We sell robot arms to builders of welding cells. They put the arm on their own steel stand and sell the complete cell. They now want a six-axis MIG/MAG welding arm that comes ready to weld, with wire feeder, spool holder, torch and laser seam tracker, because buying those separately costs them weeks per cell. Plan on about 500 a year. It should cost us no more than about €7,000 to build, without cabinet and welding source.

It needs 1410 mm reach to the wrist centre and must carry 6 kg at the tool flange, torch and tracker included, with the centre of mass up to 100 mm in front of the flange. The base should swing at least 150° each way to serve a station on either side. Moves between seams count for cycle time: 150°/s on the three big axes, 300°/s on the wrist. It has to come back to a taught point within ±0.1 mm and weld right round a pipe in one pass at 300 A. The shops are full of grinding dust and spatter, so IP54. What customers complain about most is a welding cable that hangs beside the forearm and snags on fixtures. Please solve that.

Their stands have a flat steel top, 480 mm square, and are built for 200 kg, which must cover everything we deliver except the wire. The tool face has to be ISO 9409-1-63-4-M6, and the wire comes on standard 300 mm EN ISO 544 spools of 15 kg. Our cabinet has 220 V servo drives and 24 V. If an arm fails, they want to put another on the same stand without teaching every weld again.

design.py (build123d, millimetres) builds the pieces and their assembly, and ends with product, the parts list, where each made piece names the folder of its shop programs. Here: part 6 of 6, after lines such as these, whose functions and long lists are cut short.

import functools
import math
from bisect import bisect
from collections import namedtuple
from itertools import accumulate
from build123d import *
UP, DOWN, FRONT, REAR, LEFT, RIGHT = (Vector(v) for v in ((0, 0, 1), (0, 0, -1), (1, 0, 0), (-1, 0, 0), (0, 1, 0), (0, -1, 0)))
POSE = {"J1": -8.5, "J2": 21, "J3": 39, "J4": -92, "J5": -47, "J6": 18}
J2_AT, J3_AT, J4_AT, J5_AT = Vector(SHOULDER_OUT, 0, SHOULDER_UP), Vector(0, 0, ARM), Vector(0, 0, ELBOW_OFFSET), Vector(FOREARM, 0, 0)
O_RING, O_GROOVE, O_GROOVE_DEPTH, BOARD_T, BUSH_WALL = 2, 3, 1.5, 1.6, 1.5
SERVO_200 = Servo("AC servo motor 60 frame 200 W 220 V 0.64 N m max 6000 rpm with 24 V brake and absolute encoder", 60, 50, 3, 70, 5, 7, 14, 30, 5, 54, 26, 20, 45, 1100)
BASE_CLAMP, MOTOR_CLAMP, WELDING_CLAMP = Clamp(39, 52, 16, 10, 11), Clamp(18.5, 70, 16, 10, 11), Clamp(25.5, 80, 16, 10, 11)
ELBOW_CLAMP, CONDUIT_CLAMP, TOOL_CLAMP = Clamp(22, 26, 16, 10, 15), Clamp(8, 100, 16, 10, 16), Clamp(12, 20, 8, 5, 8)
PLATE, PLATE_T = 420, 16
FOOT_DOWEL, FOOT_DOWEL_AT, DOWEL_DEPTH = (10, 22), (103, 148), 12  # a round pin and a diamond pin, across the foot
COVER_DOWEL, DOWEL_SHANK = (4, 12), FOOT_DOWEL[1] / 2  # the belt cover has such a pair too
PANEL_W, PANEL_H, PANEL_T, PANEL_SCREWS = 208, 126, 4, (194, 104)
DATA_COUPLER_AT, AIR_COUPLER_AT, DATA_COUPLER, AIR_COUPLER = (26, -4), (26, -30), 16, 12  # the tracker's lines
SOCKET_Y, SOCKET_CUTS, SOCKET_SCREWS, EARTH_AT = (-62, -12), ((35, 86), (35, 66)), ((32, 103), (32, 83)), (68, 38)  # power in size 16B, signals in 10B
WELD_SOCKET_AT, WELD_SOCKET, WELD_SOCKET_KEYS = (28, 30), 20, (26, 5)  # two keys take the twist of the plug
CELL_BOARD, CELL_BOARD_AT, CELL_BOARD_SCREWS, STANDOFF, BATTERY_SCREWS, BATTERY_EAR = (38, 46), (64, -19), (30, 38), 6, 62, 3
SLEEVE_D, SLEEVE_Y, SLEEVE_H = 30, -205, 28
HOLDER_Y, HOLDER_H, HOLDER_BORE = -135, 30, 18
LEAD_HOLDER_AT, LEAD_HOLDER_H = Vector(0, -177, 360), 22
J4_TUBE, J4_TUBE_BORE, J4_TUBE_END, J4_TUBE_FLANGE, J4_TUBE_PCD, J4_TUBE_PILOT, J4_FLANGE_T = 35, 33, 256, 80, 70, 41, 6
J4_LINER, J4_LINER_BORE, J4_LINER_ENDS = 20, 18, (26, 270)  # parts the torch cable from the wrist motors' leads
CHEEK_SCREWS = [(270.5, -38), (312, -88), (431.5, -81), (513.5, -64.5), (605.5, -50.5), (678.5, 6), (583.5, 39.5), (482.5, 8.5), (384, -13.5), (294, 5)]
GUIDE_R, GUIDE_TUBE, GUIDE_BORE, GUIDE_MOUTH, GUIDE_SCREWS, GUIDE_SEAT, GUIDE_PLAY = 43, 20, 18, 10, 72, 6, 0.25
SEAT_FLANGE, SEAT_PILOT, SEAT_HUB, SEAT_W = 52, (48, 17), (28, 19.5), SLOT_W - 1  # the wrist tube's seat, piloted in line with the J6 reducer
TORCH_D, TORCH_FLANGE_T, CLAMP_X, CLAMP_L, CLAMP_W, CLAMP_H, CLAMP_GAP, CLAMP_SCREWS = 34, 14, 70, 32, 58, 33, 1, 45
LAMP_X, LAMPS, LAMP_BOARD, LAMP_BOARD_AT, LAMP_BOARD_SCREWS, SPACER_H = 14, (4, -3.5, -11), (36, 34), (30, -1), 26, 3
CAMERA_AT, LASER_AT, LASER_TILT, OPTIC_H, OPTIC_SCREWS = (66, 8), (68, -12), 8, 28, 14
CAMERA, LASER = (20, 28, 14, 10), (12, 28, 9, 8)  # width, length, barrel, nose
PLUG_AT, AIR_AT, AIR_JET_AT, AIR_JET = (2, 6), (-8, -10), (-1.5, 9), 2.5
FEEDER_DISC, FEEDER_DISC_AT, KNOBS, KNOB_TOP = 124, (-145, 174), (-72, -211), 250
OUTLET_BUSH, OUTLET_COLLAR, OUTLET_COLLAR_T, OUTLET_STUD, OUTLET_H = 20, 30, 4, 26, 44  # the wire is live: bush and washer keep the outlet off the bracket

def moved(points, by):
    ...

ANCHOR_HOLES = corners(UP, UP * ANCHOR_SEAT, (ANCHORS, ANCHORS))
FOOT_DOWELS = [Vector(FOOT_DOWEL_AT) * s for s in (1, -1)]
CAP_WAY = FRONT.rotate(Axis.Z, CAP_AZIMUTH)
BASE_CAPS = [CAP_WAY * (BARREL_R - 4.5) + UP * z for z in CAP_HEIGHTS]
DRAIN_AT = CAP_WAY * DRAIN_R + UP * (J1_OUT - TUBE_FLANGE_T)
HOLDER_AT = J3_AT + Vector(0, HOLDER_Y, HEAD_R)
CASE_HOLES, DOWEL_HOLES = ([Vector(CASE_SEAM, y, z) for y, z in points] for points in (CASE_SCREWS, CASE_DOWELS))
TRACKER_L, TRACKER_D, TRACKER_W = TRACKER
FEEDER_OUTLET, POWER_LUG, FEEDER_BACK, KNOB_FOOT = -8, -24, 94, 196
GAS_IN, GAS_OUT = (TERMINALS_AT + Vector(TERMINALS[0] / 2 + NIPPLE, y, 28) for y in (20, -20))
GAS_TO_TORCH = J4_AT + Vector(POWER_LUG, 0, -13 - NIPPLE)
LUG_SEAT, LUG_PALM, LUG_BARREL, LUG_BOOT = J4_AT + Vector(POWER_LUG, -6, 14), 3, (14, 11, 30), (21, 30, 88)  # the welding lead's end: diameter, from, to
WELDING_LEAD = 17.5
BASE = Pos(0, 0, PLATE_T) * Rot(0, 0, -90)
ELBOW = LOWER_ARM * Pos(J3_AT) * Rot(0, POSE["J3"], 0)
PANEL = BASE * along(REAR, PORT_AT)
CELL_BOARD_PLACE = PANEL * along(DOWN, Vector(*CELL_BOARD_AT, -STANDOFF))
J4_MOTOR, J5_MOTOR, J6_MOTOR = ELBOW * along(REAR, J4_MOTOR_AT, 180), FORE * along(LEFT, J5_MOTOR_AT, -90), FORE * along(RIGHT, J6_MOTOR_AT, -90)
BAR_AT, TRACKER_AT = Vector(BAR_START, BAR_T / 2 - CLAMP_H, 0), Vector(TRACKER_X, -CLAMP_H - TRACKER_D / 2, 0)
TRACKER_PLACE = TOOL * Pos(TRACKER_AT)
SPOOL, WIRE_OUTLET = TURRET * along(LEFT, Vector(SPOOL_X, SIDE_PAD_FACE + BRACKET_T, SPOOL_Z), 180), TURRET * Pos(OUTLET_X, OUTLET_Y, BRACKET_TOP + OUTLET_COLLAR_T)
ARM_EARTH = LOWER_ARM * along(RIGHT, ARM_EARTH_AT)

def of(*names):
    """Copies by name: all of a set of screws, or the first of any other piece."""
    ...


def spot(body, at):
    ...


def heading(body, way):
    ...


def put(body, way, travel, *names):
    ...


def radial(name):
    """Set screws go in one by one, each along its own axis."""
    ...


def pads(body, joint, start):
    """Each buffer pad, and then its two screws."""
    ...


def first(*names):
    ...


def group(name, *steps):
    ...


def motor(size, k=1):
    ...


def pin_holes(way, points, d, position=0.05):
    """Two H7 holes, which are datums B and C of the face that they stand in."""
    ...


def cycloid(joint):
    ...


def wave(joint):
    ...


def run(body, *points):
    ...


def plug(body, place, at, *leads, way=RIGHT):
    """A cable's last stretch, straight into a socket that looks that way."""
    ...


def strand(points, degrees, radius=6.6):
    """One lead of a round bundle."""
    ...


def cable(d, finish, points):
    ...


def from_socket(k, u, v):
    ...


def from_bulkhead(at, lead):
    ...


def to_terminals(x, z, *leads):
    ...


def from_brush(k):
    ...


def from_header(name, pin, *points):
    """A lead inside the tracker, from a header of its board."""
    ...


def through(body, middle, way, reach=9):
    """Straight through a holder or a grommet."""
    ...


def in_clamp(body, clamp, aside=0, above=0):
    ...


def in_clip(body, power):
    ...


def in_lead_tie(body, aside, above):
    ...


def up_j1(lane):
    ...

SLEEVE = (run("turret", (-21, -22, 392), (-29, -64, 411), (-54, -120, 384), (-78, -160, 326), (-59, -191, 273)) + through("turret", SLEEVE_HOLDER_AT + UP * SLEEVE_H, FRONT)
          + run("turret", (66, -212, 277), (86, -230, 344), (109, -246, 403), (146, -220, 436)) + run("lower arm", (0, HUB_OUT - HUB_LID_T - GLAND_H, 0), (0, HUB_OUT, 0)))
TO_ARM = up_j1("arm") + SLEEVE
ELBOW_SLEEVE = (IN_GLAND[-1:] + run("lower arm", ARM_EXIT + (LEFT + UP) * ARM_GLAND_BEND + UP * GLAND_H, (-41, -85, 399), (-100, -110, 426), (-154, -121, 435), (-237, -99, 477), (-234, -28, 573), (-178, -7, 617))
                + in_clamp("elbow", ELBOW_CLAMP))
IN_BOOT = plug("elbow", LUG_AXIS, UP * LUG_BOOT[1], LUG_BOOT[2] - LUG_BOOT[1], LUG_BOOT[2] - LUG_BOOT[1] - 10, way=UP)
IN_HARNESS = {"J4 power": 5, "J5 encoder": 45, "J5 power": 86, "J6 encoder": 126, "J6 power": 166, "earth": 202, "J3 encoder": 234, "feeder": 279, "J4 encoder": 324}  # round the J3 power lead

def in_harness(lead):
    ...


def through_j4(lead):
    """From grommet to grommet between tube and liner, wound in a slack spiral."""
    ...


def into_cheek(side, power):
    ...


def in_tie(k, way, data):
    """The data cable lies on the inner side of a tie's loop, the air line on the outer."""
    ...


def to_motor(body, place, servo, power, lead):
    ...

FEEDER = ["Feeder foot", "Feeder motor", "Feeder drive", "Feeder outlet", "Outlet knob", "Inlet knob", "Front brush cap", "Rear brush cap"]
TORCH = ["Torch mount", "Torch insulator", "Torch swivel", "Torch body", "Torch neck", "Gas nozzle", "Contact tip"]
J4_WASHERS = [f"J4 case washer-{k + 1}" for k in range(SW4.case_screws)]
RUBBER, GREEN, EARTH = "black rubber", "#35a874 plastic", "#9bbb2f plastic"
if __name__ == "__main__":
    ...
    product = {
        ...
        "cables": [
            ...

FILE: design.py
            cable(4, RUBBER, from_socket(1, -12, 0) + in_harness("J5 encoder") + run("elbow", (-87, 3, 49)) + in_lead_tie("elbow", 2.6, 2.6) + run("elbow", (2, 37, 82), (0, 8, 126)) + through_j4("J5 encoder")
                  + run("forearm", (305, -40, -9)) + into_cheek(-1, False) + run("forearm", (315, -71, -13)) + in_lead_tie("forearm", -2.4, 3.4) + in_clip("forearm", False)
                  + run("forearm", (386, -66, -48)) + to_motor("forearm", J5_MOTOR, SERVO_200, False, 1)),  # J5 encoder
            cable(5, RUBBER, from_socket(0, -8, 14) + in_harness("J6 power") + run("elbow", (-106, 23, 50)) + in_lead_tie("elbow", -2.6, -2.6) + run("elbow", (-12, 51, 85), (-1, 28, 122)) + through_j4("J6 power")
                  + run("forearm", (294, 21, -9)) + into_cheek(1, True) + run("forearm", (316, 82, -23), (324, 77, -49)) + to_motor("forearm", J6_MOTOR, SERVO_200, True, 3)),  # J6 power and brake
            cable(4, RUBBER, from_socket(1, -12, 12) + in_harness("J6 encoder") + run("elbow", (-95, 21, 41)) + in_lead_tie("elbow", -2.6, 2.6) + run("elbow", (-3, 48, 87), (4, 31, 125)) + through_j4("J6 encoder")
                  + run("forearm", (290, 24, -6)) + into_cheek(1, False) + run("forearm", (308, 75, -17), (320, 73, -35)) + to_motor("forearm", J6_MOTOR, SERVO_200, False, 3)),  # J6 encoder
            cable(SLEEVE_D, "#6b625f plastic", SLEEVE),  # the harness's sleeve, a soft wrap
            cable(ELBOW_CLAMP.bore, "black plastic", ELBOW_SLEEVE),  # its corrugated sleeve across J3
            cable(3, RUBBER, plug("base", PANEL, Vector(*CELL_BOARD_AT, PANEL_T), way=UP) + plug("base", PANEL, Vector(*CELL_BOARD_AT, -STANDOFF), way=UP)),  # battery
            cable(4, RUBBER, plug("base", CELL_BOARD_PLACE, UP * BOARD_T, 18, way=UP)[::-1] + run("base", (-162, 40, 92)) + from_socket(1, 12, -8)[::-1]),  # encoder memory
            cable(3, EARTH, [("base", (PANEL * Pos(*EARTH_AT) * Pos(p)).position) for p in ((0, -18, -2.6), (0, -22, -3), (-2, -31, -14), (-25, -42, -45), (-85, -42, -55))] + from_socket(0, 8, 18)[::-1]),  # earth
            cable(3, EARTH, from_socket(0, 8, 6) + strand(TO_ARM, IN_HARNESS["earth"]) + run("lower arm", (-19, -137, 20), (9, -140, 49)) + plug("lower arm", ARM_EARTH, Vector(0, 18, 3.6), 8, way=LEFT)),  # earth of the lower arm
            cable(8, "clear", plug("base", BASE, DRAIN_AT + DOWN * 20, 12, way=DOWN)[::-1] + run("base", CAP_WAY * 45 + UP * 115, CAP_WAY * 80 + UP * 90) + plug("base", BASE, BASE_CAPS[1] - CAP_WAY * 24, 15, way=-CAP_WAY)),  # J1 grease drain
            cable(WELDING_LEAD, RUBBER, from_bulkhead(WELD_SOCKET_AT, 4) + run("base", (-156, 18, 49), (-130, 4, 57)) + up_j1("welding") + run("turret", (10, -3, 354), (8, -26, 390)) + in_clamp("turret", WELDING_CLAMP, 1.7, -3.6)
                  + run("turret", (9, -123, 385), (38, -168, 345), (103, -210, 331), (159, -249, 375))
                  + run("lower arm", (11, -233, 61), (3, -200, 230)) + through("lower arm", LEAD_HOLDER_AT + RIGHT * LEAD_HOLDER_H, UP) + run("lower arm", (-1, -207, 475), (0, -243, 565), (-2, -256, 635), (60, -200, 731), (93, -133, 747))
                  + IN_BOOT),  # welding lead and gas: a free arch that crosses the J3 axis
            cable(LUG_BOOT[0], "dark grey plastic", IN_BOOT),  # its soft boot
            cable(6, RUBBER, IN_BOOT[:1] + run("elbow", (-10, -60, 184), (0, 0, 190), (-4, 60, 172), (-8, 96, 140), (-26, 84, 118)) + plug("elbow", ELBOW, GAS_IN, 10, way=FRONT)),  # gas from the lead to the valve
            cable(6, RUBBER, plug("elbow", ELBOW, GAS_OUT, 6, way=FRONT)[::-1] + run("elbow", (-33, 16, 114)) + plug("elbow", ELBOW, GAS_TO_TORCH, 6, way=DOWN)),  # gas from the valve to the torch cable
            cable(6, RUBBER, from_socket(1, -4, 24) + in_harness("feeder") + run("elbow", (-139, 19, 50), (-150, 63, 66), (-140, 104, 76), (-104, 120, 89)) + to_terminals(0, 10, 6)),  # feeder motor and gas valve
            cable(4, RUBBER, from_brush(0) + run("elbow", (-93, 126, 176), (-80, 123, 145), (-76, 106, 124)) + to_terminals(4, 32, 6)),  # first lead of the feeder's motor
            cable(4, RUBBER, from_brush(1) + run("elbow", (-183, 126, 153), (-139, 121, 122), (-97, 110, 111)) + to_terminals(-4, 23, 6)),  # its second lead
            cable(CONDUIT_CLAMP.bore, "clear", plug("turret", WIRE_OUTLET, UP * OUTLET_H, 20, way=UP)[::-1] + run("turret", (34, -41, 936), (8, -40, 988), (-39, 59, 1090), (4, 180, 1090))
                  + run("elbow", (-198, 223, -218), (-141, 189, -105)) + in_clamp("elbow", CONDUIT_CLAMP) + run("elbow", (-299, 35, -26), (-328, 21, -18), (-375, -14, 53), (-340, -21, 135), (-307, -15, 154))
                  + plug("elbow", ELBOW, J4_AT + FRONT * (KNOBS[1] - 13), 4, way=REAR)),  # wire conduit from spool to feeder, fitted with the wire: a bow with the slack that J2 and J3 take
            cable(16, RUBBER, run("elbow", *(J4_AT + FRONT * x for x in (FEEDER_OUTLET, J4_TUBE_END, J4_LINER_ENDS[1])))
                  + run("forearm", (313, 9, 1), (349, 17, 4), (394, 13, 6), (446, -18, -2), (486, -40, -40), (511, -39, -60), (556, -21, -71))
                  + run("wrist", (-63, -6, -9), (GUIDE_MOUTH, 0, 0), (SEAT_HUB[1], 0, 0)) + run("tool", (TORCH_FLANGE_T, 0, 0))),  # torch cable: 35 mm2, gas and wire; it lies in a wave in the trough and the fork, with the slack that J5 takes at 130 degrees
            cable(8, GREEN, from_bulkhead(DATA_COUPLER_AT, 8) + up_j1("data") + run("turret", (1, -14, 399)) + in_clamp("turret", WELDING_CLAMP, -3.6, 7.9)
                  + run("turret", (-11, -123, 394), (-19, -156, 337), (29, -186, 273), (87, -193, 305))
                  + run("lower arm", (-46, -180, -19), (-52, -180, 170), (-65, -186, 360), (-104, -190, 540), (-108, -170, 650), (-62, -143, 711)) + through("lower arm", HOLDER_AT + Vector(0, -2.5, HOLDER_H + 2), FRONT)
                  + run("lower arm", (52, -142, 718), (100, -164, 694), (116, -200, 643)) + run("elbow", (166, -186, 150), (273, -168, 150))
                  + run("forearm", (405, -8, -140), (503, 10, -129), (544, -9, -126), (547, -32, -118), (533, -45, -109), (493, -39, -94), (487, -39, -94)) + in_tie(0, RIGHT, True)
                  + run("forearm", (473, -98, -86), (520, -106, -78), (582, -88, -69), (648, -80, -60), (681, -74, -38)) + in_tie(1, UP, True)
                  + run("tool", (-52, -79, -17), (-4, -114, 20), (58, -182, 29), (89, -224, 13), (98, -231, -19), (106, -206, -45), (105, -186, -52), (103, -157, -59), (113, -61, -60)) + in_clamp("tool", TOOL_CLAMP, 0, 2)
                  + plug("tool", TRACKER_PLACE, Vector(-62, *PLUG_AT), 2, way=REAR)),  # tracker data and supply; its loop at the wrist takes J5 and a whole turn of J6
            cable(4, RUBBER, from_bulkhead(AIR_COUPLER_AT, 8) + up_j1("air") + run("turret", (-10, -4, 392)) + in_clamp("turret", WELDING_CLAMP, -9.3, 5.3)
                  + run("turret", (-11, -119, 373), (-5, -144, 316), (33, -170, 269), (91, -183, 309))
                  + run("lower arm", (-56, -176, -20), (-60, -178, 170), (-74, -188, 360), (-112, -196, 540), (-114, -168, 655), (-62, -134, 712)) + through("lower arm", HOLDER_AT + Vector(0, 4, HOLDER_H - 3), FRONT)
                  + run("lower arm", (52, -128, 714), (104, -128, 696)) + run("elbow", (113, -142, 150), (221, -148, 150))
                  + run("forearm", (373, -30, -128), (517, -30, -134), (578, -29, -152), (588, -32, -127), (561, -35, -112), (485, -40, -110)) + in_tie(0, RIGHT, False)
                  + run("forearm", (484, -88, -96), (600, -74, -69), (677, -72, -53)) + in_tie(1, UP, False)
                  + run("tool", (-18, -116, -5), (16, -173, 10), (39, -218, 18), (51, -236, 24), (77, -234, 51), (77, -180, 61), (69, -112, 62), (75, -42, 53)) + in_clamp("tool", TOOL_CLAMP, 0, -4)
                  + run("tool", (166, -52, -4), (182, -61, -8)) + plug("tool", TRACKER_PLACE, Vector(-17, *AIR_AT), 12, way=REAR)),  # air for the tracker's window, with a like loop
            *(cable(1.2, RUBBER, from_header("J1", pin, (14 + pin, 7, 2 + 2 * pin), (9, 3, 2 + 2 * pin))) for pin in (1, 2, 3)),  # 24 V and enable from the plug
            *(cable(1, RUBBER, from_header("J2", pin, (43 + pin, 6, 9 - 2 * pin), (CAMERA_AT[0] - CAMERA[1] / 2, 8, 11 - 2 * pin))) for pin in (1, 2, 3)),  # camera supply, and its "seam lost" output
            *(cable(1.2, RUBBER, from_header("J3", pin, (43 + pin, -9, 9 - 2 * pin), (54, -14, 11 - 2 * pin))) for pin in (1, 2)),  # laser supply
            *(cable(1.2, RUBBER, from_header("J4", k, (22, -14, 8 - 3 * k), (LAMP_X + 1, -16, max(z, -5)), (LAMP_X, -20.5, z))) for k, z in enumerate(LAMPS, 1)),  # lamps, each with its 5 V core
            cable(3, RUBBER, run("tool", *moved([Vector(9, 0, 7), Vector(18, 1, 10), Vector(40, 12, 11), Vector(CAMERA_AT[0] - CAMERA[1] / 2, 13, 10)], TRACKER_AT))),  # camera data
        ],
        # Each pair of pin holes is reamed in one set-up with the face that it stands in.
        "tolerances": {
            "Stand plate": pin_holes(UP, moved(FOOT_DOWELS, UP * PLATE_T), FOOT_DOWEL[0]),
            "Base": pin_holes(DOWN, FOOT_DOWELS, FOOT_DOWEL[0]),
            "Elbow housing": pin_holes(REAR, DOWEL_HOLES, COVER_DOWEL[0]),
            "Belt cover": pin_holes(FRONT, DOWEL_HOLES, COVER_DOWEL[0]),
        },
        # "wound": an O-ring is stretched into its groove, and a belt slipped over its pulleys with the motor slid in
        # The J4 belt is tensioned last: the motor is pulled out by a spring scale, and its plate screws done up through the belt cover's two plugged holes.
        "order": [
            first("Stand plate"), put("base", UP, 30, "Foot dowel", "Foot diamond pin"),
            group("carriage",
                  first("Turret"),
                  group("J1 reducer", first(*cycloid("J1")), {"put": of("J1 case O-ring"), "in_place": "wound"}, put("base", UP, 30, "J1 wheel"), put("base", UP, 30, "J1 wheel screw")),
                  put("base", DOWN, 150, "@J1 reducer"), put("base", DOWN, 100, "J1 case screw"), put("base", DOWN, 50, "J1 face O-ring"), put("base", DOWN, 190, "J1 tube"), put("base", DOWN, 30, "Drain union"),
                  group("foot", first("Base"), *pads("base", "J1", 1), put("base", DOWN, 160, "Base cable clamp"), put("base", CAP_WAY, 35, "Blanking plug", "Drain port")),
                  put("base", DOWN, 60, "@foot"), put("base", DOWN, 220, "J1 output screw")),
            put("base", UP, 40, "@carriage"), *({"put": [name], "path": [[0, 0, 45], heading("base", Vector(at.X, at.Y))]} for name, at in zip(of("Anchor screw"), ANCHOR_HOLES)),
            put("base", UP, 40, "Gear bearing inner ring", "Gear bearing outer ring"), put("base", UP, 30, "Lip seal", "Main motor O-ring-1"), put("base", UP, 20, "J1 grommet"),
            group("J1 motor", first(*motor("Main")), put("base", DOWN, 60, "J1 pinion"), put("base", DOWN, 10, "Pinion washer"), put("base", DOWN, 30, "J1 pinion screw")),
            put("base", UP, 90, "@J1 motor"), put("base", UP, 190, "J1 motor screw"), put("base", UP, 20, "Grease plug-1", "Grease plug-2"), put("base", UP, 30, "Eye bolt", "Sleeve holder", "Left cable clamp", "Right cable clamp"),
            group("panel", first("Connector plate"), put("base", REAR, 15, "Standoff-1", "Standoff-2", "Standoff-3", "Standoff-4"), put("base", REAR, 30, "Power socket", "Base socket", "Battery box", "Earth washer", "Welding socket"),
                  put("base", REAR, 30, "Data coupler", "Air coupler"), put("base", FRONT, 25, "Socket nut", "Data coupler nut", "Air coupler nut"),
                  put("base", REAR, 40, "Socket screw", "Battery screw", "Earth screw"), put("base", FRONT, 15, "Earth lug"), put("base", FRONT, 15, "Earth nut"),
                  put("base", FRONT, 30, "Battery board"), put("base", FRONT, 30, "Battery board screw")),
            put("base", REAR, 40, "@panel"), put("base", REAR, 20, "Panel screw"),
            group("J2 reducer", first(*cycloid("J2")), {"put": of("J2 case O-ring"), "in_place": "wound"}),
            put("turret", RIGHT, 100, "@J2 reducer"), put("turret", RIGHT, 50, "J2 case screw", "J2 face O-ring"),
            put("turret", LEFT, 20, "Main motor O-ring-2"), put("turret", LEFT, 70, *motor("Main", 2)), put("turret", LEFT, 190, "J2 motor screw"), put("turret", LEFT, 20, "Grease plug-3", "Grease plug-4"), put("turret", RIGHT, 60, "J2 gear screw"),
            group("arm", first("Lower arm"), *pads("lower arm", "J2", 3)), put("turret", RIGHT, 60, "@arm"),
            put("turret", RIGHT, 60, "J2 load ring"), put("turret", RIGHT, 90, "J2 output screw", "Grease plug-7", "Earth washer-2"), put("turret", RIGHT, 60, "Earth lug-2"), put("turret", RIGHT, 60, "Arm earth screw"),
            group("hub lid", first("Hub lid"), put("turret", RIGHT, 15, "Gland"), put("turret", LEFT, 15, "Gland nut")), put("turret", RIGHT, 20, "@hub lid"), put("turret", RIGHT, 20, "Hub lid screw"),
            put("lower arm", UP, 20, "Cable holder"), put("lower arm", RIGHT, 20, "Lead holder"), put("lower arm", LEFT, 25, "Arm gland"),
            group("forearm",
                  first("Forearm"), put("forearm", REAR, 30, "Forearm grommet"), put("forearm", REAR, 25, "Tube bush"), put("forearm", LEFT, 35, "Lead grommet-1"), put("forearm", RIGHT, 35, "Lead grommet-2"),
                  put("forearm", DOWN, 15, "Cable tie-1"), put("forearm", FRONT, 15, "Cable tie-2"),
                  group("J4 reducer", first(*wave("J4")), put("elbow", REAR, 30, "J4 shaft"), *radial("J4 shaft screw"), put("elbow", LEFT, 15, "J4 key"), put("elbow", REAR, 40, "J4 pulley"), *radial("J4 pulley screw"),
                        put("elbow", REAR, 20, "J4 bearing inner ring", "J4 bearing outer ring")),
                  put("forearm", REAR, 20, "@J4 reducer"), put("forearm", REAR, 70, "J4 output screw"),
                  *(step for k, way in ((1, LEFT), (2, RIGHT)) for step in (
                      group(f"J{k + 4} motor", first(*motor("Wrist", k)), put("forearm", way, 40, f"Wrist motor plate-{k}"), put("forearm", -way, 110, f"J{k + 4} motor screw"),
                            put("forearm", way, 30, f"Wrist motor pulley-{k}"), *radial(f"J{k + 4} motor pulley screw")),
                      put("forearm", way, 140, f"@J{k + 4} motor"), put("forearm", way, 40, f"Wrist plate screw-{2 * k - 1}", f"Wrist plate screw-{2 * k}"))),
                  group("wrist",
                        first("Wrist housing"),
                        group("J6 reducer", first(*wave("J6")), put("wrist", REAR, 20, "Mitre wheel"), *radial("Mitre wheel screw"), put("wrist", REAR, 15, "Wheel seal")),
                        put("wrist", FRONT, 60, "@J6 reducer"), put("wrist", FRONT, 35, "J6 case screw"), *radial("Wrist grease plug")),
                  put("forearm", FRONT, 140, "@wrist"),
                  group("J5 reducer", first(*wave("J5")), put("forearm", LEFT, 20, "Wrist pulley-1"), *radial("J5 pulley screw")),
                  put("forearm", LEFT, 60, "@J5 reducer"), put("forearm", LEFT, 35, "J5 case screw"), put("forearm", RIGHT, 125, "J5 output screw"),
                  group("trunnion", first("Trunnion"), put("wrist", RIGHT, 20, "Shaft seal"),
                        group("bevel shaft", first("Bevel shaft"), put("wrist", LEFT, 50, "Shaft bearing inner ring-2", "Shaft bearing outer ring-2")),
                        put("wrist", RIGHT, 55, "@bevel shaft"), put("wrist", LEFT, 25, "Shaft bearing inner ring-1", "Shaft bearing outer ring-1"),
                        put("wrist", FRONT, 40, "Bevel key-1", "Bevel key-2"), put("wrist", LEFT, 25, "Mitre pinion"), *radial("Mitre pinion screw"),
                        put("wrist", RIGHT, 20, "Wrist pulley-2"), *radial("J6 pulley screw")),
                  put("forearm", RIGHT, 70, "@trunnion"), put("forearm", RIGHT, 55, "Trunnion screw"), put("forearm", RIGHT, 40, "Support bearing inner ring", "Support bearing outer ring"),
                  put("forearm", RIGHT, 35, "Retainer"), put("forearm", RIGHT, 35, "Retainer screw"),
                  group("wrist tube", first("Tube seat"), put("wrist", FRONT, 15, "Wrist tube")), put("wrist", REAR, 150, "@wrist tube"),
                  group("guide", first("Wrist guide"), put("wrist", FRONT, 15, "Guide O-ring"), {"put": of("Guide cord"), "in_place": "wound"}), put("wrist", REAR, 150, "@guide"), put("wrist", REAR, 70, "Guide screw"),
                  put("forearm", RIGHT, 35, "Cable tie-4", "Lead clip-1"), {"put": of("J5 belt", "J6 belt"), "in_place": "wound"},
                  put("forearm", LEFT, 20, "Left cover"), put("forearm", RIGHT, 20, "Right cover"),
                  put("forearm", LEFT, 25, *of("Side cover screw")[: len(CHEEK_SCREWS)]), put("forearm", RIGHT, 25, *of("Side cover screw")[len(CHEEK_SCREWS):])),
            group("upper arm",
                  first("Elbow housing"),
                  group("J3 reducer", first(*cycloid("J3")), {"put": of("J3 case O-ring"), "in_place": "wound"}),
                  put("elbow", RIGHT, 100, "@J3 reducer"), put("elbow", RIGHT, 50, "J3 case screw", "J3 face O-ring"), *(put("elbow", RIGHT, 45, name) for name in ("Stop spacer", "J3 stop screw", "Buffer")),
                  put("elbow", LEFT, 20, "Elbow motor O-ring"), put("elbow", LEFT, 50, *motor("Elbow")), put("elbow", LEFT, 160, "J3 motor screw"), put("elbow", LEFT, 20, "Grease plug-5", "Grease plug-6"), put("elbow", RIGHT, 90, "J3 gear screw"),
                  put("elbow", FRONT, 215, "@forearm"), put("elbow", REAR, 170, *J4_WASHERS), put("elbow", REAR, 170, "J4 case screw"),
                  group("J4 motor", first(*motor("Roll")), put("elbow", REAR, 40, "J4 motor plate"), put("elbow", FRONT, 160, "J4 motor screw"), put("elbow", REAR, 30, "J4 motor pulley"), *radial("J4 motor pulley screw")),
                  put("elbow", REAR, 190, "@J4 motor"), put("elbow", REAR, 40, "J4 plate screw", "Cover dowel", "Cover diamond pin"), {"put": of("J4 belt"), "in_place": "wound"},
                  {"put": of("Belt cover"), "path": [heading("elbow", REAR * 23), heading("elbow", UP * 170)]}, put("elbow", REAR, 30, "Belt cover screw", "Belt cover plug"),
                  group("cable tube", first("J4 tube flange"), put("elbow", FRONT, 15, "J4 tube")), put("elbow", REAR, 230, "@cable tube"), put("elbow", REAR, 20, "J4 tube screw"),
                  group("liner", first("J4 liner"), put("elbow", REAR, 15, "J4 grommet")), put("elbow", REAR, 250, "@liner"), put("elbow", REAR, 25, "Elbow cable clamp")),
            put("elbow", LEFT, 50, "@upper arm"), put("elbow", RIGHT, 80, "J3 load ring"), put("elbow", RIGHT, 110, "J3 output screw", "Grease plug-8"), put("elbow", RIGHT, 20, "Arm cover"), put("elbow", RIGHT, 40, "Arm cover screw"),
            put("wrist", FRONT, 45, "Wrist cap"), put("wrist", FRONT, 45, "Wrist cap screw"), group("flange", first("Tool flange"), put("tool", REAR, 20, "Flange bush")), put("tool", FRONT, 25, "@flange"),
            put("tool", FRONT, 30, "Flange screw", "Torch dowel"),
            put("tool", FRONT, 20, *TORCH), put("tool", FRONT, 30, "Torch screw"),
            group("tracker",
                  first("Tracker case"), put("tool", UP, 45, "Camera", "Line laser", "Board spacer-1", "Board spacer-2"), put("tool", DOWN, 15, "Optic screw"), put("tool", UP, 45, "Tracker board"),
                  put("tool", UP, 45, "Tracker board screw"), put("tool", RIGHT, 15, "Green lamp", "Red lamp-1", "Red lamp-2"), put("tool", REAR, 15, "Data plug", "Air fitting"), put("tool", FRONT, 10, "Window"),
                  put("tool", FRONT, 10, "Arc shield"), put("tool", FRONT, 30, "Air knife"), put("tool", FRONT, 35, "Shield screw", "Air knife screw"), put("tool", UP, 10, "Tracker lid"), put("tool", UP, 15, "Tracker lid screw"),
                  put("tool", LEFT, 10, "Tracker bar"), put("tool", LEFT, 25, "Tracker screw"), put("tool", REAR, 10, "Tracker clamp"), put("tool", REAR, 45, "Bar screw"), put("tool", RIGHT, 15, "Tool cable clamp")),
            put("tool", RIGHT, 40, "@tracker"), put("tool", LEFT, 40, "Clamp cap"), put("tool", RIGHT, 45, "Clamp screw"),
            put("elbow", UP, 20, "Feeder plate"), put("elbow", UP, 25, "Feeder plate screw"), put("elbow", UP, 30, *FEEDER), put("elbow", DOWN, 25, "Feeder screw"),
            put("elbow", DOWN, 12, "Cable tie-3", "Lead clip-2"), put("elbow", DOWN, 25, "Conduit clamp"), put("elbow", UP, 15, "Conduit clamp nut"), put("elbow", UP, 20, "Welding lug"), put("elbow", UP, 20, "Lug screw"),
            put("turret", LEFT, 20, "Spool bracket"), put("turret", LEFT, 25, "Bracket screw"), put("turret", LEFT, 30, "Spool hub", "Spool cover"), put("turret", RIGHT, 18, "Hub nut"),
            put("turret", UP, 20, "Outlet bush"), put("turret", UP, 30, "Wire outlet"), put("turret", DOWN, 20, "Outlet insulator"), put("turret", DOWN, 20, "Outlet nut"),
        ],
        "show": [{"move": dict(zip(POSE, angles)), "seconds": seconds, "steady": welding} for angles, seconds, welding in [
            ((-1, -9, 12, 2, 0, -4), 0.8, True), ((-3, -19, 24, 2, -1, -7), 0.8, True), ((-9, -29, 19, -15, -7, 12), 0.4, False), ((39, 20, -45, 250, -56, -62), 1.3, False),
            ((36, 23, -38, 248, -46, -60), 0.3, False), ((34, 29, -49, 247, -50, -63), 0.6, True), ((33, 37, -62, 245, -55, -67), 0.6, True), ((20, 0, -50, 120, -30, -30), 0.8, False), ((0, 0, 0, 0, 0, 0), 0.8, False)]],
        "spec": {"grams": 176000, "flows": [{"of": "air", "bar": 0.1, "in": spot("tool", TRACKER_AT + Vector(-12, *AIR_AT)), "out": spot("tool", TRACKER_AT + Vector(TRACKER_L - 1, *AIR_JET_AT)), "bore": 2}]},
        "stands": False,
        "mounted": ["Stand plate-1"],
    }
